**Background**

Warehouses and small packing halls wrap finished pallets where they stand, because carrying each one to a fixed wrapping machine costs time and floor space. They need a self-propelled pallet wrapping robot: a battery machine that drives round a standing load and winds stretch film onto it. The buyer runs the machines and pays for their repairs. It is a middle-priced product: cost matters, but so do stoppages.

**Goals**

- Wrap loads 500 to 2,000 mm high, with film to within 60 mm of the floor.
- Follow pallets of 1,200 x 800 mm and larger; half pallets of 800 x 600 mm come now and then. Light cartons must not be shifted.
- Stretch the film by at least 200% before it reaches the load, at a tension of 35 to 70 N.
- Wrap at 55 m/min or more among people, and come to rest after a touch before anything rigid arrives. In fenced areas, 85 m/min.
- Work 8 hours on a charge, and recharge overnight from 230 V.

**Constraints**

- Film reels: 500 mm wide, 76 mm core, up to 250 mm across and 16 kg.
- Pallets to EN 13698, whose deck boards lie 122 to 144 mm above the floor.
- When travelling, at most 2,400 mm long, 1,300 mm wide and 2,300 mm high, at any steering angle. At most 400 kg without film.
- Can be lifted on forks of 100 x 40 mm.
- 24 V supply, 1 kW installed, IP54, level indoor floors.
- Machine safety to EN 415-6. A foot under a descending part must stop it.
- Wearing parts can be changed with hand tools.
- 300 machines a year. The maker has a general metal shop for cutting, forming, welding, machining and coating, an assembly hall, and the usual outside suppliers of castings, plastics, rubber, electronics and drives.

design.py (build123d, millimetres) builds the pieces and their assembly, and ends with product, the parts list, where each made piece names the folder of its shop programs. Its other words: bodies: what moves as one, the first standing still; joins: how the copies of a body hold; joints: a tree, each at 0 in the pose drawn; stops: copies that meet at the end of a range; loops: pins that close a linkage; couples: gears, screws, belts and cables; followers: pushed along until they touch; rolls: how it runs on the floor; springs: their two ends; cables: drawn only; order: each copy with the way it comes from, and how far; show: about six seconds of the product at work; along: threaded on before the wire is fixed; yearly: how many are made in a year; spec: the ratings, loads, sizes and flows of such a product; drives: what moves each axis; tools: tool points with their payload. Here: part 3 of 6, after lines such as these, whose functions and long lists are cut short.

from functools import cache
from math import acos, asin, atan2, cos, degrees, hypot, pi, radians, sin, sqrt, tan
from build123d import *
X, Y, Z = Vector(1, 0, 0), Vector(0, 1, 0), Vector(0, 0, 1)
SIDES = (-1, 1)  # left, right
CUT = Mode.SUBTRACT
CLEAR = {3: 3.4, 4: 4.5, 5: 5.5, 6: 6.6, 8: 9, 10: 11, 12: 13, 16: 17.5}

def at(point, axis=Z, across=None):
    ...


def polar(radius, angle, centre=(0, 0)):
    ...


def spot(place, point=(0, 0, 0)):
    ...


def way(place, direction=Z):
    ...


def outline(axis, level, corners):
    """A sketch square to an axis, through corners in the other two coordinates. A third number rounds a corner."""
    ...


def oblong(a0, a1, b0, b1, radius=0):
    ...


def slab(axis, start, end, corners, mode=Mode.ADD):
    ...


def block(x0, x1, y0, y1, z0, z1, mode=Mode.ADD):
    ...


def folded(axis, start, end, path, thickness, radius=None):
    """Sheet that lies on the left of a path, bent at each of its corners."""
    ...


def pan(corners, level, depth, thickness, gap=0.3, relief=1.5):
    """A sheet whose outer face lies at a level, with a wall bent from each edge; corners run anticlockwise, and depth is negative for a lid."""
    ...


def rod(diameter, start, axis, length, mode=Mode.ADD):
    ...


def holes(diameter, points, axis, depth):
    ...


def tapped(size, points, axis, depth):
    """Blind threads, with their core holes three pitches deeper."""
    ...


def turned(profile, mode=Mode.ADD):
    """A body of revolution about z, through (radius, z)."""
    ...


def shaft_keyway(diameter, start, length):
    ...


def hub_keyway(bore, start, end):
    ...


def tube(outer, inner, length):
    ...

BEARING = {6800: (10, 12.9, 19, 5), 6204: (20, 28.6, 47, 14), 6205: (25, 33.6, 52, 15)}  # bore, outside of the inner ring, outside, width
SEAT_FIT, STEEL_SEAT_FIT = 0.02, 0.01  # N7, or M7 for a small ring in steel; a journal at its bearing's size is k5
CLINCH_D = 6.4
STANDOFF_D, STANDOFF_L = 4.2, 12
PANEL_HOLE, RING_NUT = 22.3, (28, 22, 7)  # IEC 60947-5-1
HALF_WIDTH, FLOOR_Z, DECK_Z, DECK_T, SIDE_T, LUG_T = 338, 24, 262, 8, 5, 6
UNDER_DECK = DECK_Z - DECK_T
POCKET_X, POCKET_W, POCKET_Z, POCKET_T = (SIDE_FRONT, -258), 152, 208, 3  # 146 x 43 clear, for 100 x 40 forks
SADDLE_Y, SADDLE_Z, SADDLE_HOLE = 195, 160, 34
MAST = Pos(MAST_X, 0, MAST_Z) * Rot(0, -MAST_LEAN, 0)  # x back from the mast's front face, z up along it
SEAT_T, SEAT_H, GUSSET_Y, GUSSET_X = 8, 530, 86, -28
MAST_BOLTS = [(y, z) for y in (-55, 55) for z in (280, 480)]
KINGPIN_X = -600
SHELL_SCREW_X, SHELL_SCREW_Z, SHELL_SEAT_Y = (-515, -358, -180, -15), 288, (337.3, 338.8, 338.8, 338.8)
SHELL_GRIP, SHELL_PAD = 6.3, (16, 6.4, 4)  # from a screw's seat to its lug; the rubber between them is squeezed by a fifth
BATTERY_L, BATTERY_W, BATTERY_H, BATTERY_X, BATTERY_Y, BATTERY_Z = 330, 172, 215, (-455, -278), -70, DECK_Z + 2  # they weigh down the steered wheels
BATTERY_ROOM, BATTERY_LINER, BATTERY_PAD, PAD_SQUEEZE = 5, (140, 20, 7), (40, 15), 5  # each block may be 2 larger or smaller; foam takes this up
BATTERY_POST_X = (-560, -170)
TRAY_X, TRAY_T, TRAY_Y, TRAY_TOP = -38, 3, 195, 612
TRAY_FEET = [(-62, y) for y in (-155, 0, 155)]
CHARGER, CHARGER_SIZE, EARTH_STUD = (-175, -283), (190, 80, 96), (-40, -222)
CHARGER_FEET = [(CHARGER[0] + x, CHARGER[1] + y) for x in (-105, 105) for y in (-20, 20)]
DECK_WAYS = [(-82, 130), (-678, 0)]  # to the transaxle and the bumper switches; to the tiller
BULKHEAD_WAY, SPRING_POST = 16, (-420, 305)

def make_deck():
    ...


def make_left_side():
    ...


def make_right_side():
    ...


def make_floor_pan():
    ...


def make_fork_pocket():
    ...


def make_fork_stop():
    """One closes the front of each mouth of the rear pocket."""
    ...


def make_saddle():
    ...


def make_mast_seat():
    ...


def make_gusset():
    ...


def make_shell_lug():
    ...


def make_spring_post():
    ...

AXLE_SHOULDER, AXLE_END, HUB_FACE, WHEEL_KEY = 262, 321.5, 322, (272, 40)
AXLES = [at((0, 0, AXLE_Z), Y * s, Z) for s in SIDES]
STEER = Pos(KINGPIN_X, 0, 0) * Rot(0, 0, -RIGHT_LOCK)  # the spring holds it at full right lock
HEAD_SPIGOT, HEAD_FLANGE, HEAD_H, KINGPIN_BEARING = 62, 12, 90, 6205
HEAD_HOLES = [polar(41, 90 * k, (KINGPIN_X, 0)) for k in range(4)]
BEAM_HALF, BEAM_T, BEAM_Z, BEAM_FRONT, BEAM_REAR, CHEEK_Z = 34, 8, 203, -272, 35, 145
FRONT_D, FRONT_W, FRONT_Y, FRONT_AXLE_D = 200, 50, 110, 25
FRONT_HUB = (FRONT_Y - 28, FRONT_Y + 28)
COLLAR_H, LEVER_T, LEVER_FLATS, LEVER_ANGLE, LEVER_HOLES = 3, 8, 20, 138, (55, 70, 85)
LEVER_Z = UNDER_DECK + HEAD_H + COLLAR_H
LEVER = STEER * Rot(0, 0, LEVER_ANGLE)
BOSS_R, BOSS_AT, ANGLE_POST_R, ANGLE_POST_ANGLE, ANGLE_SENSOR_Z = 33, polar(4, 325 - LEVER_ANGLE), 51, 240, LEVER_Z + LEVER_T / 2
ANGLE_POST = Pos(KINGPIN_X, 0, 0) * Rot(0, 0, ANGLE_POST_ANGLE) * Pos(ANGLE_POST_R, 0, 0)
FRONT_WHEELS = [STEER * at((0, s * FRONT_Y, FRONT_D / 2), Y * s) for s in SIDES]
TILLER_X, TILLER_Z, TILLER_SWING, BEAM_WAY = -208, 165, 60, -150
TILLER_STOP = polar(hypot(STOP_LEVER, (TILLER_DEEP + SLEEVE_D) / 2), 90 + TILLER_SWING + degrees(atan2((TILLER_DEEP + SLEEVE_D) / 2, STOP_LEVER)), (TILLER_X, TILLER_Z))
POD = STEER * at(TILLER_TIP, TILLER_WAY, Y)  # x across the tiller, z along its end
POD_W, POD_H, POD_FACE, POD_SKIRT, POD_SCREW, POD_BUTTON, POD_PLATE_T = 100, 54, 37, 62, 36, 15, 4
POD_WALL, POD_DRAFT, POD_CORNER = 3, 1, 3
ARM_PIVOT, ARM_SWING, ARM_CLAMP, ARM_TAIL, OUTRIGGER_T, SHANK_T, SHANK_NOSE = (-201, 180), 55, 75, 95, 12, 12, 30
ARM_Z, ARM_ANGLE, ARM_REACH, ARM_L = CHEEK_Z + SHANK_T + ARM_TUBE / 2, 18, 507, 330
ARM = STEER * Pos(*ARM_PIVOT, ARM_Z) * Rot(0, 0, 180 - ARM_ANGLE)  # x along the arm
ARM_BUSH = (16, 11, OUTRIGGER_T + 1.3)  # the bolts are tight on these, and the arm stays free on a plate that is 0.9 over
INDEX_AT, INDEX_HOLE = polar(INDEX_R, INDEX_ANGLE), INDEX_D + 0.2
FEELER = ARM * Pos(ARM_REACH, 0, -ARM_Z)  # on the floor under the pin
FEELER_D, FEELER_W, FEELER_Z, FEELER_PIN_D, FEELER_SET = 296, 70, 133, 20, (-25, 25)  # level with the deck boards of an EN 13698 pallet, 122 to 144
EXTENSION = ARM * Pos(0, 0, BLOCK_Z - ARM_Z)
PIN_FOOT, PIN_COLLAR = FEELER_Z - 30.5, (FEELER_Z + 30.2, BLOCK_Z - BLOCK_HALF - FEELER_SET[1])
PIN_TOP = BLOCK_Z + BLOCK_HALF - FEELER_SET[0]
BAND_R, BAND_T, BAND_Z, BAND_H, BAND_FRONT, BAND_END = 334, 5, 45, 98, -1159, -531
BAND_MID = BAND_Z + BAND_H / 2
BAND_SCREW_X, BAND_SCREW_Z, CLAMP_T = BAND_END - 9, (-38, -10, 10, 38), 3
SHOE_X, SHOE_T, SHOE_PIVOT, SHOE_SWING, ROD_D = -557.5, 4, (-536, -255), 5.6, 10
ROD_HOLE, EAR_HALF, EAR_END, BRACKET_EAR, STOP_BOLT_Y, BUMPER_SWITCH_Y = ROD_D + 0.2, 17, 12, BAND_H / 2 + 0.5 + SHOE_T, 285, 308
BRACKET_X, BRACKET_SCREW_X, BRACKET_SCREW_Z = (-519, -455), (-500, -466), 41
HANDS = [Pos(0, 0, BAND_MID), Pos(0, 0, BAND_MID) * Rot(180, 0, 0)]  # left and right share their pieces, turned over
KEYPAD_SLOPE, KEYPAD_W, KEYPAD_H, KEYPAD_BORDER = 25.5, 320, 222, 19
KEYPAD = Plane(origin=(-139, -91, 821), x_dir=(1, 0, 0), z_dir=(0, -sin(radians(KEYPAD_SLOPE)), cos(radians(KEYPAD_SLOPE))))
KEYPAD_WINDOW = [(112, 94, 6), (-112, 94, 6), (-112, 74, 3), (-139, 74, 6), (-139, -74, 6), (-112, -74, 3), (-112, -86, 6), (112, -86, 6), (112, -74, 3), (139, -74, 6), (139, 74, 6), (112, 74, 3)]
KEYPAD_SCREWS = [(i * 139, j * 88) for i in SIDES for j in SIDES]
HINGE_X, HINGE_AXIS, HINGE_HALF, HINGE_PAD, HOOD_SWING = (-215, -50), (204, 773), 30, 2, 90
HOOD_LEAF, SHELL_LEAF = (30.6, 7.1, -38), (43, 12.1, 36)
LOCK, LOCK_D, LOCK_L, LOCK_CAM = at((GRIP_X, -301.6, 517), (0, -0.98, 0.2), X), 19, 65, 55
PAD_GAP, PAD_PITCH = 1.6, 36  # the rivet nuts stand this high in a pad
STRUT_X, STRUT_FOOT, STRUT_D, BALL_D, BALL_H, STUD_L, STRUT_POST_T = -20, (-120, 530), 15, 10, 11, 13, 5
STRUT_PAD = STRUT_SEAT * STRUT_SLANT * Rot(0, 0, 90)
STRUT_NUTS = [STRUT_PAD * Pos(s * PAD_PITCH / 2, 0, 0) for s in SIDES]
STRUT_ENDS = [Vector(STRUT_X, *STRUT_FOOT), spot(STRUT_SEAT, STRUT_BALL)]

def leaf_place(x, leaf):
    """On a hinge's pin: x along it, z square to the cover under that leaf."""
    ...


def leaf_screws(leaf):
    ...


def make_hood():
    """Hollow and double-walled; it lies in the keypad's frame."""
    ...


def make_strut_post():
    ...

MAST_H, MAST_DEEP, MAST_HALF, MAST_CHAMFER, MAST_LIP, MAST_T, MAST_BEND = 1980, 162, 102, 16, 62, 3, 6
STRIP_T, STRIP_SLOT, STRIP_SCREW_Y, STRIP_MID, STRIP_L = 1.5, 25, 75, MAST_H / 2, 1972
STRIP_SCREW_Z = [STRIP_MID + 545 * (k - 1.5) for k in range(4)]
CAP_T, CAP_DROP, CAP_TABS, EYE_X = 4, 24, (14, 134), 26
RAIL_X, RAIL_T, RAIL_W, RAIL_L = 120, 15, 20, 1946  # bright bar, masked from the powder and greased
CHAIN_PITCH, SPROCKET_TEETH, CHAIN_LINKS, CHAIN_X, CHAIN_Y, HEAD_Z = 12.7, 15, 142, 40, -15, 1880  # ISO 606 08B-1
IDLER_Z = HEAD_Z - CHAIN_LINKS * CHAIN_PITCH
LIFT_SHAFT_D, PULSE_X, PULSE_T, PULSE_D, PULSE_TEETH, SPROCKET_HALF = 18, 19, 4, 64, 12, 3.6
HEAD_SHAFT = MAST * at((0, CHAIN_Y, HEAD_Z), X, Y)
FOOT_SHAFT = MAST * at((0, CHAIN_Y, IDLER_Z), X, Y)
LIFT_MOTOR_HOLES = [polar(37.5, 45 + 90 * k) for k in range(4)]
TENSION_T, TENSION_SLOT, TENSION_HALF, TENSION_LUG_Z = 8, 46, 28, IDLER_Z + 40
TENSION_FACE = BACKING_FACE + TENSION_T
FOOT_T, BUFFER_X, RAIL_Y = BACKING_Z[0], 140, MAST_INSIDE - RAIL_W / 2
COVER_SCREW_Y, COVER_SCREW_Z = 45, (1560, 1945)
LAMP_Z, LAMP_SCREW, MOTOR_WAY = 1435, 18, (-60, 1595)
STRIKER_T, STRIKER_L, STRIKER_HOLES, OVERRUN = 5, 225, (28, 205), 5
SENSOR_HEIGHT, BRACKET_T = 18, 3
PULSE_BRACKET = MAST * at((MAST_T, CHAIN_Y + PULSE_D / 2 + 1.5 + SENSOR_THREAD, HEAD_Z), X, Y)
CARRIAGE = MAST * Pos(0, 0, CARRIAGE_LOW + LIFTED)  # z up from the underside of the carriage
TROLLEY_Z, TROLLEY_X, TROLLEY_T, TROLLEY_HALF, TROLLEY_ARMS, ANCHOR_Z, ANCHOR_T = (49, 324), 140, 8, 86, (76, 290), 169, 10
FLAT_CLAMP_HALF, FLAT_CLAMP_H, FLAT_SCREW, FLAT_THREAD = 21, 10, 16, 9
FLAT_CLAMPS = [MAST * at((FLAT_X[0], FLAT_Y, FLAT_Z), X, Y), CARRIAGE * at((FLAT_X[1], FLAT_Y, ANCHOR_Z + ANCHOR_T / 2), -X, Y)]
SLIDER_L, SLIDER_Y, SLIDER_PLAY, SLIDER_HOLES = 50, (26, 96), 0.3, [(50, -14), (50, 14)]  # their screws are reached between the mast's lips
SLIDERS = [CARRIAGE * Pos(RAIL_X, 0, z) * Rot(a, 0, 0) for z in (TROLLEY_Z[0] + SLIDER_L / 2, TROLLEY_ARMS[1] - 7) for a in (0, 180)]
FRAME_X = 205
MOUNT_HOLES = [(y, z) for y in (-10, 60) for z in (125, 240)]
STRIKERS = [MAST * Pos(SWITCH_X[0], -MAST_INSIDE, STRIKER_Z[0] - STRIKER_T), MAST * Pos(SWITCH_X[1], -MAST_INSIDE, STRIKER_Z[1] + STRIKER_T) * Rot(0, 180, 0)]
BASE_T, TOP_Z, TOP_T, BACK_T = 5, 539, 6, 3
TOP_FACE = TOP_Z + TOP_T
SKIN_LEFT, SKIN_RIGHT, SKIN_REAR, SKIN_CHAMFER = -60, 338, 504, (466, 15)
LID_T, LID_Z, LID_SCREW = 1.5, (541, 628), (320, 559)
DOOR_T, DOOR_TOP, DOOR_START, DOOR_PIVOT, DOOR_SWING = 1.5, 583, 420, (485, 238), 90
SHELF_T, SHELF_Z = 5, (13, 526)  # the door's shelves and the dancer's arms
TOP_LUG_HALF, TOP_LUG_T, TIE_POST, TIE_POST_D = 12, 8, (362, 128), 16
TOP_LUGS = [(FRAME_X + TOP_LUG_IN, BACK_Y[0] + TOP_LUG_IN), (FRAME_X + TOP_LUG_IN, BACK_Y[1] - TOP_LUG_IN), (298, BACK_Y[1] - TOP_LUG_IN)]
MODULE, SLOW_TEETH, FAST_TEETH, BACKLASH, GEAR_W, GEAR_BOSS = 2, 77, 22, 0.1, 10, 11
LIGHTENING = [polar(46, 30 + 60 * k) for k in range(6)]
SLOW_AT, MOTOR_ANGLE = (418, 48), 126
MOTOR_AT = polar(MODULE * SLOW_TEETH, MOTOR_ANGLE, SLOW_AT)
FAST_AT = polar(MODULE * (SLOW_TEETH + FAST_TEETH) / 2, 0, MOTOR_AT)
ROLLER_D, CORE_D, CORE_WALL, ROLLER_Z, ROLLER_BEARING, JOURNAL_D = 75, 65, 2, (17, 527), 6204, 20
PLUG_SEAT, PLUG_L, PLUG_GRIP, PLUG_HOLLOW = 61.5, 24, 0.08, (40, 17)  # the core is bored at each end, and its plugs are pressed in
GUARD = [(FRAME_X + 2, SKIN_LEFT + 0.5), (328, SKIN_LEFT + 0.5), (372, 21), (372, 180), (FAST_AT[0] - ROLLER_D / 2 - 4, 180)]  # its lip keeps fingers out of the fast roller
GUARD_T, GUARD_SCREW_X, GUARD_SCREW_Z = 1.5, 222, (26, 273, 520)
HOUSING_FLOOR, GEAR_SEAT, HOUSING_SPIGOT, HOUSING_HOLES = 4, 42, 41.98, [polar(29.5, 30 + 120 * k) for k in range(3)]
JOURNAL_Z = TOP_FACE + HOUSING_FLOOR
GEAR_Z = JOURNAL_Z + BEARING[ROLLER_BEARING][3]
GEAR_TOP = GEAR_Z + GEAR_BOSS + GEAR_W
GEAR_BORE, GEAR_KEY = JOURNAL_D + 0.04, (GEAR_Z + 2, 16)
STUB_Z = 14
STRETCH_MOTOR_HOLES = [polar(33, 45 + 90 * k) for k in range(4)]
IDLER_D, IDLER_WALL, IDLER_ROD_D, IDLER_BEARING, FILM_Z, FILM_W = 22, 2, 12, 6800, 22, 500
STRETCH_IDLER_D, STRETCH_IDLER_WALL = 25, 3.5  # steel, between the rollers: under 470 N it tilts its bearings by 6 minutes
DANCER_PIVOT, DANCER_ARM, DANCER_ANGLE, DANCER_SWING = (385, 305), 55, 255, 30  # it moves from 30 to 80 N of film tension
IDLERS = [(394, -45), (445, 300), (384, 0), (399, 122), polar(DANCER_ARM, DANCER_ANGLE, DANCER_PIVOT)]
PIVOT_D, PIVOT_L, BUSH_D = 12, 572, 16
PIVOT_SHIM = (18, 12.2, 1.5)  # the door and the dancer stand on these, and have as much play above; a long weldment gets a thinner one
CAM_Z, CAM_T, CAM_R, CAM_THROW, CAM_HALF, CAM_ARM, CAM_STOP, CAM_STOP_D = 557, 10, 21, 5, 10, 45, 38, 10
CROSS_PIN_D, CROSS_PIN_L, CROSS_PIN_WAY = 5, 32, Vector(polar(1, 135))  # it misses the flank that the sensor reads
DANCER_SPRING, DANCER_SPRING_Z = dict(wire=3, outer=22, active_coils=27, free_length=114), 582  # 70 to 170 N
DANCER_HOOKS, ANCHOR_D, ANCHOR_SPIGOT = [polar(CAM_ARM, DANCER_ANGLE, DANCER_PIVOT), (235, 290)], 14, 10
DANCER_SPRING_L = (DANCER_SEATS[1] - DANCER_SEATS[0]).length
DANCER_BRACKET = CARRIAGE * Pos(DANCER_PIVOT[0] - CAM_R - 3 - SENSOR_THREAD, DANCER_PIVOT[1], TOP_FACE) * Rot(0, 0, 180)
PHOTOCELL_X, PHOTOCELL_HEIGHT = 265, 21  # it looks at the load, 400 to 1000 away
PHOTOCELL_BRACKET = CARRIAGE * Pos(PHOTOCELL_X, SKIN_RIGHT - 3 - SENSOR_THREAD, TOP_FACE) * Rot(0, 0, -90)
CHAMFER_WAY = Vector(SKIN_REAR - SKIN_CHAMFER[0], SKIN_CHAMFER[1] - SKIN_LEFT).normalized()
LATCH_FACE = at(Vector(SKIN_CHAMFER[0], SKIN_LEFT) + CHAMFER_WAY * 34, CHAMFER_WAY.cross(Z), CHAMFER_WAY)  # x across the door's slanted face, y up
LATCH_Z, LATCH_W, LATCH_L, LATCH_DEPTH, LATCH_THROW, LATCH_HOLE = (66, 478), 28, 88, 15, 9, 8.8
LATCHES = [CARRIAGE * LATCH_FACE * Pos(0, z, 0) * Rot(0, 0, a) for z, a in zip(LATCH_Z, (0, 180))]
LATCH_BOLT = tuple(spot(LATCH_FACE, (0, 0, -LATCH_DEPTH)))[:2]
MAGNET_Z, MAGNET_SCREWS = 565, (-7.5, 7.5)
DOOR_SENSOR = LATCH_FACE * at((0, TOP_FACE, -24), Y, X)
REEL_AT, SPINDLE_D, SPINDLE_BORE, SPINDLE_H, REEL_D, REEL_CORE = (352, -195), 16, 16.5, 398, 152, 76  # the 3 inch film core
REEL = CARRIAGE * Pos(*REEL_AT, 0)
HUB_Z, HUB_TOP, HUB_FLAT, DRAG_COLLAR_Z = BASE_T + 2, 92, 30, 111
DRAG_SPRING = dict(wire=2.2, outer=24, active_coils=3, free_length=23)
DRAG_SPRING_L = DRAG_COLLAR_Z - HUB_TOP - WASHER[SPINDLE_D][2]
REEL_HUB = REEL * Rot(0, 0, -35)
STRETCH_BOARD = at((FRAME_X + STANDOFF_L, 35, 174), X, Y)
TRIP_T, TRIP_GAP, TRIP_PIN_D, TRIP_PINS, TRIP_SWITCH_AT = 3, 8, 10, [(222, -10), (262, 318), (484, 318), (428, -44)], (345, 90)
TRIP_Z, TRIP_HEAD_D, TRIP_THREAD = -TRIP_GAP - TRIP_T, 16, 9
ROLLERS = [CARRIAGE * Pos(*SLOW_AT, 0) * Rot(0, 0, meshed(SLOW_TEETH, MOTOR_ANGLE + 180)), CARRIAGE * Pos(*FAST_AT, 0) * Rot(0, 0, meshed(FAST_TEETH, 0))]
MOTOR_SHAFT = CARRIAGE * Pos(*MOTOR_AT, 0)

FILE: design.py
def make_door():
    with BuildPart() as part:
        folded("z", 0, DOOR_TOP, [(DOOR_START, SKIN_LEFT), (SKIN_CHAMFER[0], SKIN_LEFT), (SKIN_REAR, SKIN_CHAMFER[1]), (SKIN_REAR, DOOR_PIVOT[1] - 2)], DOOR_T)
        slab("y", SKIN_LEFT, SKIN_LEFT + DOOR_T, [(DOOR_START - 1, 400), (DOOR_START, 400), (DOOR_START, DOOR_TOP, 28), (DOOR_START + 35, DOOR_TOP), (DOOR_START + 35, 600), (DOOR_START - 1, 600)], CUT)
        with Locations([LATCH_FACE * Pos(0, z, 0) for z in LATCH_Z]):
            Box(LATCH_W - 5.8, LATCH_L - 7.8, 3 * DOOR_T, mode=CUT)
        holes(CLEAR[4], [spot(LATCH_FACE, (0, MAGNET_Z + z, 0)) for z in MAGNET_SCREWS], -way(LATCH_FACE), DOOR_T)
    return part.part


def make_door_shelf():
    x, y = DOOR_PIVOT
    rear, left = SKIN_REAR - DOOR_T, SKIN_LEFT + DOOR_T
    shift = DOOR_T * CHAMFER_WAY.Y / (1 + CHAMFER_WAY.X), DOOR_T * CHAMFER_WAY.X / (1 + CHAMFER_WAY.Y)
    (first, second), spine = IDLERS[2:4], 464
    tip = lambda centre, heading: [(*polar(12 * sqrt(2), heading + a, centre), 10) for a in (135, 225)]
    fingers = [(spine, second[1] + 12, 5), *tip(second, 0), (spine, second[1] - 12, 10), (spine, -6, 10), *tip(first, -13), (445, -26, 5)]
    with BuildPart() as part:
        slab("z", 0, SHELF_T, [(445, left), (SKIN_CHAMFER[0] - shift[0], left, 3), (rear, SKIN_CHAMFER[1] + shift[1], 3), (rear, y + 17, 17), (x - 17, y + 17, 17), *fingers])
        holes(PIVOT_D + 0.3, [(x, y, 0)], Z, SHELF_T)
        holes(CLEAR[6], [(*first, 0), (*second, 0)], Z, SHELF_T)
        holes(8.4, [(*LATCH_BOLT, 0)], Z, SHELF_T)
    return part.part


def make_latch():
    with BuildPart() as part:
        slab("z", 0, 3, oblong(-LATCH_W / 2, LATCH_W / 2, -LATCH_L / 2, LATCH_L / 2, 4))
        block(3 - LATCH_W / 2, LATCH_W / 2 - 3, 4 - LATCH_L / 2, LATCH_L / 2 - 4, -LATCH_DEPTH - 8, 0)
        slab("y", -20, 20, [(s * x, z) for s, side in zip(SIDES, (1, -1)) for x, z in [(LATCH_W / 2 - 3, -DOOR_T - 8), (LATCH_W / 2 - 2.3, -DOOR_T)][::side]])
        block(-8.1, 8.1, -30, 20 + LATCH_THROW, -LATCH_DEPTH - 6.1, 3, CUT)
        rod(8.1, (0, 0, -LATCH_DEPTH), -Y, LATCH_L, CUT)
    return part.part


def make_latch_slider():
    with BuildPart() as part:
        block(-8, 8, -30, 20, -LATCH_DEPTH - 6, 2.5)
        rod(8, (0, -30, -LATCH_DEPTH), Y, 10, CUT)
        with Locations([(0, y, 2.5) for y in (-12, -4, 4)]):
            Box(16, 3, 2, mode=CUT)
    return part.part


def make_door_magnet():
    with BuildPart() as part:
        block(-10, 10, -14, 14, -12, 0)
        tapped(4, [(0, y, 0) for y in MAGNET_SCREWS], -Z, 8)
    return part.part


def make_door_sensor():
    with BuildPart() as part:
        block(-18, 18, -6, 6, 0, 5)
        block(-7, 7, -6, 6, 0, 25)
        holes(CLEAR[4], [(s * 12, 0, 0) for s in SIDES], Z, 5)
    return part.part


def make_pivot_rod():
    with BuildPart() as part:
        rod(PIVOT_D, (0, 0, 0), Z, PIVOT_L)
    return part.part


def make_dancer_rod():
    with BuildPart() as part:
        add(make_pivot_rod())
        holes(CROSS_PIN_D, [Z * (CAM_Z + CAM_T / 2) + CROSS_PIN_WAY * PIVOT_D], -CROSS_PIN_WAY, 2 * PIVOT_D)
    return part.part


def make_pivot_bush():
    bore, r, flange = PIVOT_D / 2 + 0.08, BUSH_D / 2 + 0.02, SHELF_Z[0] - BASE_T - PIVOT_SHIM[2]
    with BuildPart() as part:
        turned([(bore, -BASE_T), (r - 0.4, -BASE_T), (r, 0.4 - BASE_T), (r, 0), (11, 0), (11, flange), (bore + 0.4, flange), (bore, flange - 0.4)])
    return part.part


def make_dancer_arm():
    with BuildPart() as part:
        slab("z", 0, SHELF_T, oblong(-12, DANCER_ARM + 12, -12, 12, 12))
        holes(PIVOT_D + 0.3, [(0, 0, 0)], Z, SHELF_T)
        holes(CLEAR[6], [(DANCER_ARM, 0, 0)], Z, SHELF_T)
    return part.part


def make_dancer_cam():
    """Its flank nears the sensor as the film pulls the dancer."""
    with BuildPart() as part:
        rod(2 * CAM_R, (-CAM_THROW, 0, 0), Z, CAM_T)
        slab("z", 0, CAM_T, oblong(0, CAM_ARM + CAM_HALF, -CAM_HALF, CAM_HALF, CAM_HALF))
        holes(PIVOT_D, [(0, 0, 0)], Z, CAM_T)
        holes(8, [(CAM_ARM, 0, 0)], Z, CAM_T)
        holes(CROSS_PIN_D, [Z * (CAM_T / 2) + CROSS_PIN_WAY * (CAM_R + CAM_THROW)], -CROSS_PIN_WAY, 2 * CAM_R + CAM_THROW)
    return part.part


def make_spring_anchor():
    neck, r, spigot = DANCER_SPRING_Z - TOP_FACE, ANCHOR_D / 2, ANCHOR_SPIGOT / 2
    with BuildPart() as part:
        turned([(0, -TOP_T), (spigot - 0.5, -TOP_T), (spigot, 0.5 - TOP_T), (spigot, 0), (r, 0), (r, neck - 2), (4, neck - 2), (4, neck + 2), (r, neck + 2), (r, neck + 5), (r - 1, neck + 6), (0, neck + 6)])
    return part.part


def make_dancer_spring():
    return tube(DANCER_SPRING["outer"], DANCER_SPRING["outer"] - 2 * DANCER_SPRING["wire"], DANCER_SPRING_L)


def idler_tube(diameter, wall, fit):
    _, _, outside, width = BEARING[IDLER_BEARING]
    seat, bore = (outside - fit) / 2, diameter / 2 - wall
    half = [(bore, width), (seat, width), (seat, 0.3), (seat + 0.3, 0), (diameter / 2, 0)]
    with BuildPart() as part:
        turned(half + [(r, FILM_W - z) for r, z in half[::-1]])
    return part.part


def make_idler_tube():
    return idler_tube(IDLER_D, IDLER_WALL, SEAT_FIT)


def make_stretch_idler():
    return idler_tube(STRETCH_IDLER_D, STRETCH_IDLER_WALL, STEEL_SEAT_FIT)


def make_idler_rod():
    journal, _, _, width = BEARING[IDLER_BEARING]
    length = SHELF_Z[1] - SHELF_Z[0] - SHELF_T
    shoulder = (length - FILM_W) / 2 + width
    half = [(IDLER_ROD_D / 2, shoulder), (journal / 2, shoulder), (journal / 2, 0.3), (journal / 2 - 0.3, 0), (0, 0)]
    with BuildPart() as part:
        turned(half + [(r, length - z) for r, z in half[::-1]])
        tapped(6, [(0, 0, 0)], Z, 15)
        tapped(6, [(0, 0, length)], -Z, 15)
    return part.part


def make_idler_spacer():
    return tube(18, CLEAR[6], SHELF_Z[0] + SHELF_T - BASE_T)


def make_roller_core():
    length, bore, seat = ROLLER_Z[1] - ROLLER_Z[0], CORE_D / 2 - CORE_WALL, PLUG_SEAT / 2
    half = [(bore, PLUG_L + 2), (seat, PLUG_L + 1), (seat, 0.5), (seat + 0.5, 0), (CORE_D / 2, 0)]
    with BuildPart() as part:
        turned(half + [(r, length - z) for r, z in half[::-1]])
    return part.part


def make_roller_cover():
    return tube(ROLLER_D, CORE_D, ROLLER_Z[1] - ROLLER_Z[0] - 6)

def make_roller_foot():
    _, _, outside, width = BEARING[ROLLER_BEARING]
    seat, r, rim = (outside - SEAT_FIT) / 2, (PLUG_SEAT + PLUG_GRIP) / 2, ROLLER_Z[0]
    with BuildPart() as part:
        turned([(seat + 0.5, STUB_Z), (CORE_D / 2, STUB_Z), (CORE_D / 2, rim), (r, rim), (r, rim + PLUG_L - 1), (r - 1, rim + PLUG_L), (20, rim + PLUG_L), (20, STUB_Z + width), (seat, STUB_Z + width), (seat, STUB_Z + 0.5)])
    return part.part


def make_roller_head():
    r, rim, end = (PLUG_SEAT + PLUG_GRIP) / 2, ROLLER_Z[1], GEAR_TOP - 0.3
    with BuildPart() as part:
        turned([(0, rim - PLUG_L), (r - 1, rim - PLUG_L), (r, rim - PLUG_L + 1), (r, rim), (CORE_D / 2, rim), (CORE_D / 2, rim + 3), (13.5, rim + 3, 2), (13.5, JOURNAL_Z), (JOURNAL_D / 2, JOURNAL_Z), (JOURNAL_D / 2, end - 0.8), (JOURNAL_D / 2 - 0.8, end), (0, end)])
        holes(PLUG_HOLLOW[0], [(0, 0, rim - PLUG_L)], Z, PLUG_HOLLOW[1])
        shaft_keyway(JOURNAL_D, *GEAR_KEY)
        tapped(8, [(0, 0, end)], -Z, 17)
    return part.part


def make_roller_stub():
    """The lower bearing slips onto it, and floats there."""
    end = STUB_Z + BEARING[ROLLER_BEARING][3]
    with BuildPart() as part:
        turned([(0, BASE_T), (14, BASE_T), (14, STUB_Z), (JOURNAL_D / 2 - 0.01, STUB_Z), (JOURNAL_D / 2 - 0.01, end - 1), (JOURNAL_D / 2 - 1, end), (0, end)])
        tapped(8, [(0, 0, BASE_T)], Z, 14)
    return part.part


def make_bearing_housing():
    seat, spigot = (BEARING[ROLLER_BEARING][2] - SEAT_FIT) / 2, HOUSING_SPIGOT / 2
    with BuildPart() as part:
        turned([(18, TOP_Z + 1), (spigot - 0.5, TOP_Z + 1), (spigot, TOP_Z + 1.5), (spigot, TOP_FACE), (35, TOP_FACE), (35, GEAR_Z - 0.5), (34.5, GEAR_Z), (seat + 0.5, GEAR_Z), (seat, GEAR_Z - 0.5), (seat, JOURNAL_Z), (18, JOURNAL_Z)])
        holes(5, [(*p, TOP_FACE) for p in HOUSING_HOLES], Z, GEAR_Z - TOP_FACE)
    return part.part


def gear(teeth, lightening=()):
    """Involute teeth of 20 degrees; one is centred on x."""
    pitch = MODULE * teeth / 2
    base, root, tip = pitch * cos(radians(20)), pitch - 1.25 * MODULE, pitch + MODULE
    involute = lambda r: sqrt(max(r / base, 1) ** 2 - 1) - acos(min(base / r, 1))
    half = lambda r: degrees((pi * MODULE / 2 - BACKLASH / 2) / (2 * pitch) + involute(pitch) - involute(r))
    radii = [root + (tip - root) * k / 5 for k in range(6)]
    with BuildPart() as part:
        with BuildSketch(Plane.XY.offset(GEAR_BOSS)):
            with BuildLine():
                for a in (360 * k / teeth for k in range(teeth)):
                    rise, fall = ([polar(r, a + s * half(r)) for r in radii] for s in SIDES)
                    Spline(rise)
                    ThreePointArc(rise[-1], polar(tip, a), fall[-1])
                    Spline(fall)
                    ThreePointArc(fall[0], polar(root, a + 180 / teeth), polar(root, a + 360 / teeth - half(root)))
            make_face()
        extrude(amount=GEAR_W)
        turned([(0, 0), (14, 0), (14, 1), (18, 3), (18, GEAR_BOSS), (0, GEAR_BOSS)])
        rod(GEAR_BORE, (0, 0, 0), Z, GEAR_BOSS + GEAR_W, CUT)
        hub_keyway(JOURNAL_D, 0, GEAR_BOSS + GEAR_W)
        for p in lightening:
            rod(25, (*p, GEAR_BOSS), Z, GEAR_W, CUT)
    return part.part


def make_slow_gear():
    return gear(SLOW_TEETH, LIGHTENING)


def make_fast_gear():
    return gear(FAST_TEETH)


def make_stretch_gearmotor():
    with BuildPart() as part:
        turned([(0, -235), (34, -235), (40, -222), (40, 0), (HOUSING_SPIGOT / 2, 0), (HOUSING_SPIGOT / 2, 4), (13.55, 4), (13.55, -40), (0, -40)])
        tapped(6, [(*p, 0) for p in STRETCH_MOTOR_HOLES], -Z, 13)
    return part.part


def make_stretch_shaft():
    end = GEAR_TOP - 0.3
    with BuildPart() as part:
        turned([(0, TOP_Z - 39.9), (13.5, TOP_Z - 39.9), (13.5, GEAR_Z), (JOURNAL_D / 2, GEAR_Z), (JOURNAL_D / 2, end - 0.8), (JOURNAL_D / 2 - 0.8, end), (0, end)])
        shaft_keyway(JOURNAL_D, *GEAR_KEY)
        tapped(8, [(0, 0, end)], -Z, 17)
    return part.part


def make_reel_spindle():
    with BuildPart() as part:
        rod(SPINDLE_D, (0, 0, 0), Z, SPINDLE_H)
        tapped(6, [(0, 0, SPINDLE_H)], -Z, 15)
    return part.part


def make_reel_hub():
    bore, r = SPINDLE_BORE / 2, REEL_CORE / 2 - 0.5
    with BuildPart() as part:
        turned([(bore, HUB_Z), (47, HUB_Z), (47, HUB_Z + 4), (41, HUB_Z + 4), (41, FILM_Z), (r, FILM_Z), (r, 68), (20, HUB_TOP), (bore, HUB_TOP)])
        block(HUB_FLAT, 50, -30, 30, FILM_Z, HUB_TOP, CUT)
        holes(3, [(HUB_FLAT, s * 9, 50) for s in SIDES], -X, 14)
    return part.part


def make_core_spring():
    """A leaf whose foot presses inside the film's core."""
    with BuildPart() as part:
        folded("y", -16, 16, [(HUB_FLAT, 62), (HUB_FLAT, 42), (34.1, 24)], 0.6, 3)
        holes(CLEAR[4], [(HUB_FLAT, s * 9, 50) for s in SIDES], X, 0.6)
    return part.part


def make_tapping_screw():  # ISO 7049, 4.2 x 9.5
    with BuildPart() as part:
        turned([(0, -9.5), (0.4, -9.5), (2.1, -6.2), (2.1, 0), (4, 0), (4, 3.4, 2), (0, 3.4)])
    return part.part


def make_drag_disc():
    return tube(80, 30, HUB_Z - BASE_T)


def make_drag_spring():
    return tube(DRAG_SPRING["outer"], DRAG_SPRING["outer"] - 2 * DRAG_SPRING["wire"], DRAG_SPRING_L)


def make_drag_collar():  # DIN 705 A 16
    with BuildPart() as part:
        turned(oblong(SPINDLE_D / 2 + 0.02, 14, 0, 12))
        holes(6, [(0, 0, 6)], X, 15)
    return part.part


def make_reel_cone():
    with BuildPart() as part:
        turned([(SPINDLE_BORE / 2, -26), (11, -26), (11, -17), (37, -17), (37, -13), (22, 14), (3.3, 14), (3.3, 0), (SPINDLE_BORE / 2, 0)])
    return part.part


def rubber_foot(diameter, height):
    with BuildPart() as part:
        turned([(0, 0), (0, -height), (0.42 * diameter, -height), (diameter / 2, 0)])
    return part.part


def make_film_reel():
    return tube(REEL_D, REEL_CORE, FILM_W)


# ---------------------------------------------------------------- keypad, boards and supply

GASKET_T, PANEL_T, FOIL_T, BOARD_T = 1, 2, 0.3, 1.6
KEY_RISE, KEY_CORNER, KEY_WAY, KEY_SWITCH_H = 0.4, 2, 13, 8  # each key is a pillow in the foil, over a switch that stands in a hole of the plate
GASKET_FREE = 1.2  # the rivet nuts stop the plate when the gasket is squeezed by a sixth
PANEL_FACE = GASKET_T + PANEL_T
PANEL = KEYPAD.location
# Centre, width and height. The displays show program, function and value.
DISPLAYS = [(22, 76, 24, 19), (22, 36, 24, 19), (15, -4, 38, 19)]
MAIN_KEYS = [(-28, 75 - 32 * k, 30, 22) for k in range(4)]  # pause, up, down and reset
STEP_KEYS = [(x, y - 20, 15, 13) for _, y, _, _ in DISPLAYS for x in (13, 31)]  # minus and plus
FUNCTION_KEYS = [(s * x, 72 - 28 * k, 29, 24) for s in SIDES for x in (66, 102) for k in range(6)]
KEYS = FUNCTION_KEYS + STEP_KEYS + MAIN_KEYS
START_AT, STOP_AT = (-24, -58), (25, -58)
KEY_BOARD = [(-110, -82), (-46, -82), (-46, -38), (46, -38), (46, -82), (110, -82), (110, 90), (-110, 90)]
KEY_HOLES = [(s * x, y) for s in SIDES for x, y in ((84, -54), (84, 2), (84, 58), (48, -30), (48, 30))] + [(0, 82)]
# The foil's openings: it laps each window by 1, lies under the buttons' bezels, and clears the screws' heads.
FOIL_WINDOWS = [(x, y, w - 2, h - 2) for x, y, w, h in DISPLAYS]
FOIL_HOLES = [(p, PANEL_HOLE) for p in (START_AT, STOP_AT)] + [(p, 11) for p in KEYPAD_SCREWS]
FOIL_SIZE, FOIL_CORNER, FOIL_WINDOW_R = (KEYPAD_W - 1, KEYPAD_H - 1), 4.5, 2
KEY_STANDOFF = 8
KEY_BOARD_Z = PANEL_FACE - KEY_STANDOFF
CONTROL_SIZE, DRIVER_SIZE, PLUG_ROW = (160, 100), (100, 80), 16  # the stretch board is higher by a second row of plugs
CONTROL_HOLES, DRIVER_HOLES = ([(i * (w / 2 - 5), j * (h / 2 - 5)) for i in columns for j in SIDES] for (w, h), columns in ((CONTROL_SIZE, (-1, 0, 1)), (DRIVER_SIZE, SIDES)))
STRETCH_HOLES = [(x, y + PLUG_ROW * (y > 0)) for x, y in DRIVER_HOLES]
STRETCH_OUTLINE = [(x, y + PLUG_ROW * (y > 0)) for x, y, _ in oblong(*(s * size / 2 for size in DRIVER_SIZE for s in SIDES))]
TRAY = at((TRAY_X, 0, 0), -X, -Y)  # on the tray's front face: x to the left, y up
CONTROL_BOARD, LIFT_BOARD = (TRAY * Pos(x, z, STANDOFF_L - TRAY_T) for x, z in ((105, 540), (-70, 540)))
# Units on the tray: place, width, height, depth. Each has an ear on both sides.
TRACTION_UNIT, CONTACTOR_UNIT, FUSE_UNIT = ((110, 390), 130, 90, 45), ((-35, 390), 50, 66, 48), ((-135, 390), 70, 26, 30)
BRANCH_UNIT, ISOLATOR_UNIT, BRANCHES = ((-130, 458), 70, 44, 26), ((-155, 552), 40, 64, 42), dict(charger=-24, control=-8, lift=8, carriage=24)
LEAD_CLIP, LEAD_CLIP_REACH = (-100, 590), 11  # it holds the keypad's lead
UNIT_EARS = [*((x + s * (w / 2 + 8), z) for (x, z), w, _, _ in (TRACTION_UNIT, CONTACTOR_UNIT, FUSE_UNIT, BRANCH_UNIT, ISOLATOR_UNIT) for s in SIDES), LEAD_CLIP]
TRAY_WAY, TRAY_WAY_D = (-5, 465), 40
CONTROL_PLUGS = dict(supply=(-62, -42), contactor=(-46, -42), charger=(-33.5, -42), traction=(-18, -42), bumper=(18, -42), tiller=(39, -42), lamp=(53, -42), steering=(64, -42), lift=(-48, 42), carriage=(-21, 42), keypad=(40, 42))
DRIVER_PLUGS = dict(supply=(-28, -28), motor=(22, -28), signal=(-20, 33), encoder=(8, 33))
STRETCH_PLUGS = DRIVER_PLUGS | dict(photocell=(20, 33), dancer=(32, 33), lower=(-28, 48), upper=(-16, 48), trip=(0, 48), door=(18, 48))
KEYPAD_PLUG, BUTTON_PLUG = (-48, 2), (-48, -14)
CLAMP_BAR_Z = BATTERY_Z + BATTERY_H + BATTERY_PAD[1] - PAD_SQUEEZE
BATTERY_PAD_X = (BATTERY_X[0] - 70, BATTERY_X[1] + 70)


def centred(x, y, w, h, radius, grow=0):
    return oblong(x - w / 2 - grow, x + w / 2 + grow, y - h / 2 - grow, y + h / 2 + grow, radius + grow)


def make_keypad_plate():
    with BuildPart() as part:
        slab("z", GASKET_T, PANEL_FACE, centred(0, 0, KEYPAD_W, KEYPAD_H, 5))
        extrude([outline("z", GASKET_T, centred(*d, 1, 0.1)) for d in DISPLAYS], PANEL_T, dir=Z, mode=CUT)
        holes(KEY_WAY, [(x, y, GASKET_T) for x, y, _, _ in KEYS], Z, PANEL_T)
        holes(PANEL_HOLE, [(*p, GASKET_T) for p in (START_AT, STOP_AT)], Z, PANEL_T)
        holes(CLEAR[5], [(*p, GASKET_T) for p in KEYPAD_SCREWS], Z, PANEL_T)
        holes(STANDOFF_D, [(*p, GASKET_T) for p in KEY_HOLES], Z, PANEL_T)
    return part.part


def make_keypad_gasket():
    with BuildPart() as part:
        slab("z", 0, GASKET_FREE, centred(0, 0, KEYPAD_W - 2, KEYPAD_H - 2, 4))
        slab("z", 0, GASKET_FREE, KEYPAD_WINDOW, CUT)
        holes(9, [(*p, 0) for p in KEYPAD_SCREWS], Z, GASKET_FREE)
    return part.part


def key_pillows(level, mode):
    extrude([outline("z", level, centred(*k, KEY_CORNER, KEY_RISE)) for k in KEYS], KEY_RISE, dir=Z, taper=45, mode=mode)


def make_key_foil():
    """The membrane: one polyester foil with its keys embossed, stuck on the plate."""
    with BuildPart() as part:
        slab("z", 0, FOIL_T, centred(0, 0, *FOIL_SIZE, FOIL_CORNER))
        key_pillows(FOIL_T, Mode.ADD)
        key_pillows(0, CUT)
        extrude([outline("z", 0, centred(*w, FOIL_WINDOW_R)) for w in FOIL_WINDOWS], FOIL_T, dir=Z, mode=CUT)
        for centre, diameter in FOIL_HOLES:
            holes(diameter, [(*centre, 0)], Z, FOIL_T)
    return part.part


def display_window(display):
    with BuildPart() as part:
        slab("z", 0, PANEL_T, centred(0, 0, *display[2:], 1))
    return part.part


def make_function_window():
    return display_window(DISPLAYS[0])


def make_value_window():
    return display_window(DISPLAYS[2])


def bare_board(corners, mounting):
    with BuildPart() as part:
        slab("z", 0, BOARD_T, corners)
        holes(3.2, [(*p, 0) for p in mounting], Z, BOARD_T)
    return part.part


def make_keypad_board():
    return bare_board(KEY_BOARD, KEY_HOLES)


def make_control_board():
    return bare_board(centred(0, 0, *CONTROL_SIZE, 0), CONTROL_HOLES)


def make_lift_board():
    return bare_board(centred(0, 0, *DRIVER_SIZE, 0), DRIVER_HOLES)


def make_stretch_board():
    return bare_board(STRETCH_OUTLINE, STRETCH_HOLES)


def make_stop_button():
    with BuildPart() as part:
        turned([(0, -52), (11, -52), (11, 0), (14.5, 0), (14.5, 12), (10, 16), (0, 16)])
    return part.part


def make_stop_mushroom():
    with BuildPart() as part:
        turned([(0, 16), (9, 16), (9, 22), (20, 24), (20, 33, 4), (10, 35, 40), (0, 35)])
    return part.part


def make_electrics_tray():
    back = TRAY_X + TRAY_T
    with BuildPart() as part:
        folded("y", -TRAY_Y, TRAY_Y, [(TRAY_X - 40, DECK_Z), (back, DECK_Z), (back, TRAY_TOP), (TRAY_X - 45, TRAY_TOP)], TRAY_T)
        holes(CLEAR[6], [(*p, DECK_Z) for p in TRAY_FEET], Z, TRAY_T)
        holes(CLINCH_D, [spot(TRAY, (*p, 0)) for p in UNIT_EARS], X, TRAY_T)
        holes(TRAY_WAY_D, [spot(TRAY, (*TRAY_WAY, 0))], X, TRAY_T)
        holes(STANDOFF_D, [spot(board, (*p, TRAY_T - STANDOFF_L)) for board, mounting in ((CONTROL_BOARD, CONTROL_HOLES), (LIFT_BOARD, DRIVER_HOLES)) for p in mounting], X, TRAY_T)
        rod(30, (*DECK_WAYS[0], DECK_Z), Z, TRAY_T, CUT)
    return part.part


def eared_unit(unit, studs, handle=0):
    _, w, h, depth = unit
    with BuildPart() as part:
        slab("z", 0, depth, centred(0, 0, w, h, 4))
        slab("z", 0, 3, centred(0, 0, w + 30, min(h, 24), 4))
        holes(CLEAR[5], [(s * (w / 2 + 8), 0, 0) for s in SIDES], Z, 3)
        for x, y in studs:
            rod(8, (x, y, depth), Z, 8)
        if handle:
            rod(22, (0, 0, depth), Z, 12)
            slab("z", depth + 12, depth + 28, centred(0, 0, handle, 8, 3))
    return part.part


def make_traction_controller():
    return eared_unit(TRACTION_UNIT, [(x, 30) for x in (-45, -15, 15, 45)])


def make_main_contactor():
    return eared_unit(CONTACTOR_UNIT, [(x, y) for x in (-13, 13) for y in (-20, 20)])


def make_main_fuse():
    return eared_unit(FUSE_UNIT, [(-24, 0), (24, 0)])


def make_branch_fuses():
    return eared_unit(BRANCH_UNIT, [(x, y) for x in BRANCHES.values() for y in (-15, 15)])


def make_battery_switch():
    return eared_unit(ISOLATOR_UNIT, [(0, -23), (0, 23)], handle=44)


def make_cable_clip():
    with BuildPart() as part:
        slab("z", 0, 3, oblong(-6, 6, -6, LEAD_CLIP_REACH, 2))
        rod(9, (-6, LEAD_CLIP_REACH, 4.5), X, 12)
        rod(6, (-6, LEAD_CLIP_REACH, 4.5), X, 12, CUT)
        holes(CLEAR[5], [(0, 0, 0)], Z, 3)
    return part.part


def make_charger():
    length, width, height = CHARGER_SIZE
    with BuildPart() as part:
        slab("z", 0, height, centred(0, 0, length, width, 6))
        slab("z", 0, 3, centred(0, 0, length + 36, 60, 5))
        holes(CLEAR[6], [(x - CHARGER[0], y - CHARGER[1], 0) for x, y in CHARGER_FEET], Z, 3)
        with Locations([(x, 0, height) for x in range(-80, 33, 8)]):
            Box(4, width, 24, mode=CUT)
        slab("z", height - 16, height, centred(68, 18, 24, 16, 2), CUT)  # IEC 60320 C14 inlet, reached with the hood open
    return part.part


def make_battery():
    with BuildPart() as part:
        slab("z", 0, BATTERY_H, centred(0, 0, BATTERY_W, BATTERY_L, 8))
        chamfer(part.edges().group_by(Axis.Z)[0], 3)
        for s in SIDES:
            rod(18, (50, s * 130, BATTERY_H), Z, 14)
    return part.part


def make_battery_tray():
    wall = BATTERY_Z - DECK_Z
    with BuildPart() as part:
        pan([p[:2] for p in centred(sum(BATTERY_X) / 2, BATTERY_Y, BATTERY_X[1] - BATTERY_X[0] + BATTERY_W, BATTERY_L, 0, BATTERY_ROOM + wall)], DECK_Z, 28, wall)
    return part.part


def make_battery_post():
    length = CLAMP_BAR_Z - DECK_Z
    with BuildPart() as part:
        rod(TIE_POST_D, (0, 0, 0), Z, length)
        tapped(8, [(0, 0, length)], -Z, 17)
    return part.part


def make_battery_clamp():
    with BuildPart() as part:
        folded("x", BATTERY_POST_X[0] - 14, BATTERY_POST_X[1] + 14, [(-24, 18), (-24, 0), (24, 0), (24, 18)], 3)
        holes(CLEAR[8], [(x, 0, 0) for x in BATTERY_POST_X], Z, 3)
    return part.part


def make_battery_pad():
    width, high = BATTERY_PAD
    with BuildPart() as part:
        block(*BATTERY_PAD_X, -width / 2, width / 2, -high, 0)
    return part.part


def make_battery_liner():
    length, high, thick = BATTERY_LINER
    with BuildPart() as part:
        block(-length / 2, length / 2, -high / 2, high / 2, 0, thick)
    return part.part


@cache
def make_grommet(hole, wall):
    with BuildPart() as part:
        turned([(hole / 2 - 2.5, -1.5), (hole / 2, -1.5), (hole / 2 + 1, 0), (hole / 2, 0), (hole / 2, wall), (hole / 2 + 2, wall), (hole / 2 + 2, wall + 1.5), (hole / 2 - 2.5, wall + 1.5)])
    return part.part


# ---------------------------------------------------------------- where the copies stand; z points out of a screw's head


def over(washers, size):
    """The screws that bear on these washers."""
    return [place * Pos(0, 0, size[2]) for place in washers]


def behind(screws, grip):
    """The nuts of these screws."""
    return [place * at((0, 0, -grip), -Z) for place in screws]


ORIGIN = Pos(0, 0, 0)
POCKETS = [Pos(x, 0, POCKET_Z) for x in POCKET_X]
SADDLE_BOLTS = [at((i * SADDLE_HOLE, s * SADDLE_Y, SADDLE_Z - 12), -Z) for s in SIDES for i in SIDES]
WHEEL_WASHERS = [axle * Pos(0, 0, HUB_FACE) for axle in AXLES]
HEAD = Pos(KINGPIN_X, 0, UNDER_DECK)
HEAD_SCREWS = [Pos(*p, DECK_Z + HEAD_FLANGE) for p in HEAD_HOLES]
KINGPIN_BEARINGS = [HEAD, HEAD * Pos(0, 0, HEAD_H - BEARING[KINGPIN_BEARING][3])]
KINGPIN_WASHER = [LEVER * Pos(0, 0, LEVER_Z + LEVER_T)]
SPRING_PIN_SCREW = [LEVER * at((LEVER_HOLES[-1], 0, LEVER_Z), -Z)]
ANGLE_SENSOR = [ANGLE_POST * at((LUG_T, 0, ANGLE_SENSOR_Z), X)]
FRONT_WASHERS = [wheel * Pos(0, 0, FRONT_HUB[1] + 0.3 - FRONT_Y) for wheel in FRONT_WHEELS]
TILLER_BOLTS, TILLER_NUTS = ([STEER * at((x, s * BEAM_HALF, z), Y * s) for x, z in ((TILLER_X, TILLER_Z), TILLER_STOP)] for s in SIDES)
POD_SCREWS, POD_BUTTONS = ([POD * Pos(s * x, 0, POD_FACE) for s in SIDES] for x in (POD_SCREW, POD_BUTTON))
ARM_SHANK = ARM * Pos(0, 0, CHEEK_Z - ARM_Z)
ARM_BUSHES = [ARM_SHANK * at((x, 0, 0), -Z) for x in (0, -ARM_CLAMP)]
ARM_WASHERS = over(ARM_BUSHES, ARM_BUSH)
INDEX = ARM_SHANK * Pos(*INDEX_AT, SHANK_T)
FEELER_LOCK = [EXTENSION * at((ARM_REACH + FEELER_PIN_D / 2 - 0.04 + 20, 0, 0), X)]
FEELER_WASHERS = [FEELER * at((0, 0, PIN_FOOT), -Z), FEELER * Pos(0, 0, PIN_TOP)]

BAND_SCREWS = [hand * at((BAND_SCREW_X, -BAND_R - CLAMP_T, z), -Y) for hand in HANDS for z in BAND_SCREW_Z]
BUMPER_RODS = [hand * Pos(*SHOE_PIVOT, -BRACKET_EAR) for hand in HANDS]
SHOE_SCREWS, BUMPER_SPRINGS = ([hand * at((x, -STOP_BOLT_Y, 0), axis) for hand in HANDS] for x, axis in ((SHOE_X, -X), (SHOE_X + SHOE_T, X)))
SHOE_NUTS = behind(SHOE_SCREWS, BRACKET_X[0] + SHOE_T - SHOE_X)
ROD_WASHERS = [hand * at((*SHOE_PIVOT, s * BRACKET_EAR), Z * s) for hand in HANDS for s in SIDES]
BRACKET_SCREWS = [at((x, s * HALF_WIDTH, BRACKET_SCREW_Z), Y * s) for s in SIDES for x in BRACKET_SCREW_X]
BUMPER_SWITCHES = [at((BRACKET_X[0] + SHOE_T, s * BUMPER_SWITCH_Y, BAND_MID), X, Z) for s in SIDES]

SHELL_SCREWS = [at((x, s * y, SHELL_SCREW_Z), Y * s) for s in SIDES for x, y in zip(SHELL_SCREW_X, SHELL_SEAT_Y)]
HINGE_PADS = [*(leaf_place(x, leaf) * Pos(0, leaf[2], -leaf[1]) for leaf in (SHELL_LEAF, HOOD_LEAF) for x in HINGE_X), STRUT_PAD]
SHELL_NUTS, HOOD_NUTS = ([p * Pos(0, 0, PAD_GAP) for p in nuts] for nuts in (leaf_screws(SHELL_LEAF), leaf_screws(HOOD_LEAF) + STRUT_NUTS))
SHELL_HINGE_SCREWS, HOOD_HINGE_SCREWS = ([p * Pos(0, 0, BRACKET_T) for p in nuts] for nuts in (SHELL_NUTS, HOOD_NUTS))
HOOD_NUTS += [PANEL * Pos(*p, GASKET_T) for p in KEYPAD_SCREWS]
BALL_STUDS = [at(end, X) for end in STRUT_ENDS]
STUD_NUTS = [stud * Pos(0, 0, BALL_H + grip) for stud, grip in zip(BALL_STUDS, (STRUT_POST_T, BRACKET_T))]
TONGUE_WASHER = [LOCK * at((0, 0, -LOCK_L - 1.2), -Z)]
PANEL_SCREWS = [PANEL * Pos(*p, PANEL_FACE) for p in KEYPAD_SCREWS]
KEY_POSTS, KEY_BOARD_SCREWS = ([PANEL * at((*p, z), -Z) for p in KEY_HOLES] for z in (PANEL_FACE, KEY_BOARD_Z - BOARD_T))
START_BUTTON, STOP_BUTTON = (PANEL * Pos(*p, PANEL_FACE + FOIL_T) for p in (START_AT, STOP_AT))
POD_NUTS, PANEL_NUTS = [button * at((0, 0, -POD_WALL), -Z) for button in POD_BUTTONS], [button * at((0, 0, -PANEL_T - FOIL_T), -Z) for button in (START_BUTTON, STOP_BUTTON)]

MAST_WASHERS = [MAST * at((-SEAT_T, *p), -X) for p in MAST_BOLTS]
EYE = [MAST * Pos(EYE_X, 0, MAST_H)]
TENSION_WASHERS = [FOOT_SHAFT * Pos(s * TENSION_SLOT, 0, TENSION_FACE) for s in SIDES]
TENSION_SCREW = [MAST * Pos(TENSION_FACE, CHAIN_Y, IDLER_Z + TENSION_HALF + 30)]
IDLER_WASHER, SPROCKET_WASHER = [FOOT_SHAFT * Pos(0, 0, CHAIN_X + 5.5)], [HEAD_SHAFT * Pos(0, 0, CHAIN_X + SPROCKET_HALF)]
LIFT_MOTOR_SCREWS = [HEAD_SHAFT * Pos(*p, MAST_T) for p in LIFT_MOTOR_HOLES]
STRIKER_SCREWS = [STRIKERS[0] * at((0, -MAST_T, z), -Y) for z in STRIKER_HOLES]
MAST_FOOT_SCREWS = [MAST * at((RAIL_X, s * RAIL_Y, 0), -Z) for s in SIDES]
STRIP_SCREWS = [MAST * at((MAST_DEEP + STRIP_T, s * STRIP_SCREW_Y, z), X) for s in SIDES for z in STRIP_SCREW_Z]
COVER_SCREWS = [MAST * at((MAST_T, s * COVER_SCREW_Y, z), X) for s in SIDES for z in COVER_SCREW_Z]
LAMP, LAMP_SCREWS = MAST * at((0, 0, LAMP_Z), -X, Z), [MAST * at((MAST_T, 0, LAMP_Z + s * LAMP_SCREW), X) for s in SIDES]
SLIDER_WASHERS = [slider * at((TROLLEY_X - RAIL_X + TROLLEY_T, *p), X) for slider in SLIDERS for p in SLIDER_HOLES]
PULSE_SENSOR, DANCER_SENSOR = ([bracket * at((0, 0, SENSOR_HEIGHT), X)] for bracket in (PULSE_BRACKET, DANCER_BRACKET))
PHOTOCELL = [PHOTOCELL_BRACKET * at((0, 0, PHOTOCELL_HEIGHT), X)]
PHOTOCELL_NUT = behind(PHOTOCELL, BRACKET_T)
SENSOR_NUTS = [*behind(PULSE_SENSOR + DANCER_SENSOR, BRACKET_T), CARRIAGE * Pos(*TRIP_SWITCH_AT, BASE_T), *behind(ANGLE_SENSOR, LUG_T)]

FLAT_SCREWS = [clamp * Pos(s * FLAT_SCREW, 0, FLAT_CLAMP_H) for clamp in FLAT_CLAMPS for s in SIDES]

MOUNT_SCREWS = [CARRIAGE * at((FRAME_X + BACK_T, *p), X) for p in MOUNT_HOLES]
BASE_SCREWS = [CARRIAGE * at((*p, 0), -Z) for p in (TIE_POST, SLOW_AT, FAST_AT)]
TRIP_SCREWS = [CARRIAGE * at((*p, TRIP_Z), -Z) for p in TRIP_PINS]
TOP_SCREWS = [CARRIAGE * Pos(*p, TOP_FACE) for p in (*TOP_LUGS, TIE_POST)]
HOUSINGS = [CARRIAGE * Pos(*p, 0) for p in (SLOW_AT, FAST_AT)]
HOUSING_SCREWS = [housing * at((*p, TOP_Z), -Z) for housing in HOUSINGS for p in HOUSING_HOLES]
STRETCH_MOTOR = CARRIAGE * Pos(*MOTOR_AT, TOP_Z)
STRETCH_MOTOR_SCREWS = [STRETCH_MOTOR * Pos(*p, TOP_T) for p in STRETCH_MOTOR_HOLES]
GEAR_SHAFTS = [*ROLLERS, MOTOR_SHAFT]
GEAR_WASHERS = [shaft * Pos(0, 0, GEAR_TOP) for shaft in GEAR_SHAFTS]
PIVOTS = [CARRIAGE * Pos(*p, 0) for p in (DOOR_PIVOT, DANCER_PIVOT)]
LOWER_BUSHES, UPPER_BUSHES = ([pivot * at((0, 0, z), axis) for pivot in PIVOTS] for z, axis in ((BASE_T, Z), (TOP_Z, -Z)))
IDLER_AXES = [CARRIAGE * Pos(*p, 0) for p in IDLERS]
IDLER_ENDS = [idler * at((0, 0, z), axis) * Pos(0, 0, -BEARING[IDLER_BEARING][3]) for idler in IDLER_AXES for z, axis in ((FILM_Z, -Z), (FILM_Z + FILM_W, Z))]
ENTRY_SCREWS = [idler * at((0, 0, z), axis) for idler in IDLER_AXES[:2] for z, axis in ((0, -Z), (TOP_FACE, Z))]
IDLER_SCREWS = [idler * at((0, 0, z), axis) for idler in IDLER_AXES[2:] for z, axis in ((SHELF_Z[0], -Z), (SHELF_Z[1] + SHELF_T, Z))]
DANCER = PIVOTS[1] * Rot(0, 0, DANCER_ANGLE)
CAM = DANCER * Pos(0, 0, CAM_Z)
CROSS_PIN = CAM * at(Z * (CAM_T / 2) - CROSS_PIN_WAY * (CROSS_PIN_L / 2), CROSS_PIN_WAY)
LATCH_PINS = [latch * at((0, -20, -LATCH_DEPTH), -Y) for latch in LATCHES]
MAGNET_BOLTS = [CARRIAGE * LATCH_FACE * Pos(0, MAGNET_Z + z, 0) for z in MAGNET_SCREWS]
DOOR_SENSOR_SCREWS = [CARRIAGE * DOOR_SENSOR * Pos(s * 12, 0, 5) for s in SIDES]
GUARD_SCREWS = [CARRIAGE * at((GUARD_SCREW_X, GUARD[0][1], z), -Y) for z in GUARD_SCREW_Z]
LID_SCREWS = [CARRIAGE * at((LID_SCREW[0], y, LID_SCREW[1]), Y * s) for s, y in zip(SIDES, (SKIN_LEFT, SKIN_RIGHT))]
CORE_SCREWS = [REEL_HUB * at((HUB_FLAT + 0.6, s * 9, 50), X) for s in SIDES]
COLLAR_SCREW = [REEL * at((SPINDLE_D / 2 + 8, 0, DRAG_COLLAR_Z + 6), X)]
CONE_SCREW = [REEL * Pos(0, 0, SPINDLE_H + 14)]
STRETCH_POSTS, STRETCH_BOARD_SCREWS = ([CARRIAGE * STRETCH_BOARD * Pos(*p, z) for p in STRETCH_HOLES] for z in (-STANDOFF_L, BOARD_T))

TRAY_POSTS, TRAY_BOARD_SCREWS = ([board * Pos(*p, z) for board, mounting in ((CONTROL_BOARD, CONTROL_HOLES), (LIFT_BOARD, DRIVER_HOLES)) for p in mounting] for z in (-STANDOFF_L, BOARD_T))
UNIT_SCREWS = [TRAY * Pos(*p, 3) for p in UNIT_EARS]
DECK_SCREWS = [Pos(*p, DECK_Z + TRAY_T) for p in TRAY_FEET + CHARGER_FEET]
EARTH_WASHER = [Pos(*EARTH_STUD, DECK_Z)]
BATTERIES = [Pos(x, BATTERY_Y, BATTERY_Z) * Rot(0, 0, a) for x, a in zip(BATTERY_X, (180, 0))]
LINER_Z, LINER_X, LINER_Y = DECK_Z + 17, BATTERY_W / 2 + BATTERY_ROOM, BATTERY_L / 2 + BATTERY_ROOM
LINERS = [at((x, BATTERY_Y + s * LINER_Y, LINER_Z), Y * -s, X) for x in BATTERY_X for s in SIDES] + [at((x + s * LINER_X, BATTERY_Y, LINER_Z), X * -s, Y) for s, x in zip(SIDES, BATTERY_X)]
LINERS += [at((sum(BATTERY_X) / 2 - BATTERY_LINER[2] / 2, BATTERY_Y, BATTERY_Z + BATTERY_LINER[1] / 2), X, Y)]
BATTERY_POSTS, CLAMP_SCREWS = ([Pos(x, BATTERY_Y, z) for x in BATTERY_POST_X] for z in (DECK_Z, CLAMP_BAR_Z + 3))


if __name__ == "__main__":
    assembly = Compound(children=[
        PANEL * make_hood(),  # Hood-1
        ORIGIN * make_deck(),  # Deck-1
        ORIGIN * make_left_side(),  # Left side-1
        ORIGIN * make_right_side(),  # Right side-1
        ORIGIN * make_floor_pan(),  # Floor pan-1
        *[place * make_fork_pocket() for place in POCKETS],  # Fork pocket
        *[POCKETS[1] * Pos(0, y, 0) * make_fork_stop() for y in (-HALF_WIDTH, HALF_WIDTH - LUG_T)],  # Fork stop
        *[Pos(0, s * SADDLE_Y, SADDLE_Z) * make_saddle() for s in SIDES],  # Saddle
        MAST * make_mast_seat(),  # Mast seat-1
        *[Pos(0, s * GUSSET_Y, 0) * make_gusset() for s in SIDES],  # Gusset
        *[Pos(x, s * (y - SHELL_GRIP - LUG_T / 2), 0) * make_shell_lug() for s in SIDES for x, y in zip(SHELL_SCREW_X, SHELL_SEAT_Y)],  # Shell lug
        *[place * Pos(0, 0, -SHELL_GRIP) * tube(*SHELL_PAD) for place in SHELL_SCREWS],  # Shell pad
        ORIGIN * make_strut_post(),  # Strut post-1
        Pos(*SPRING_POST, DECK_Z) * make_spring_post(),  # Spring post-1
        ORIGIN * make_battery_tray(),  # Battery tray-1
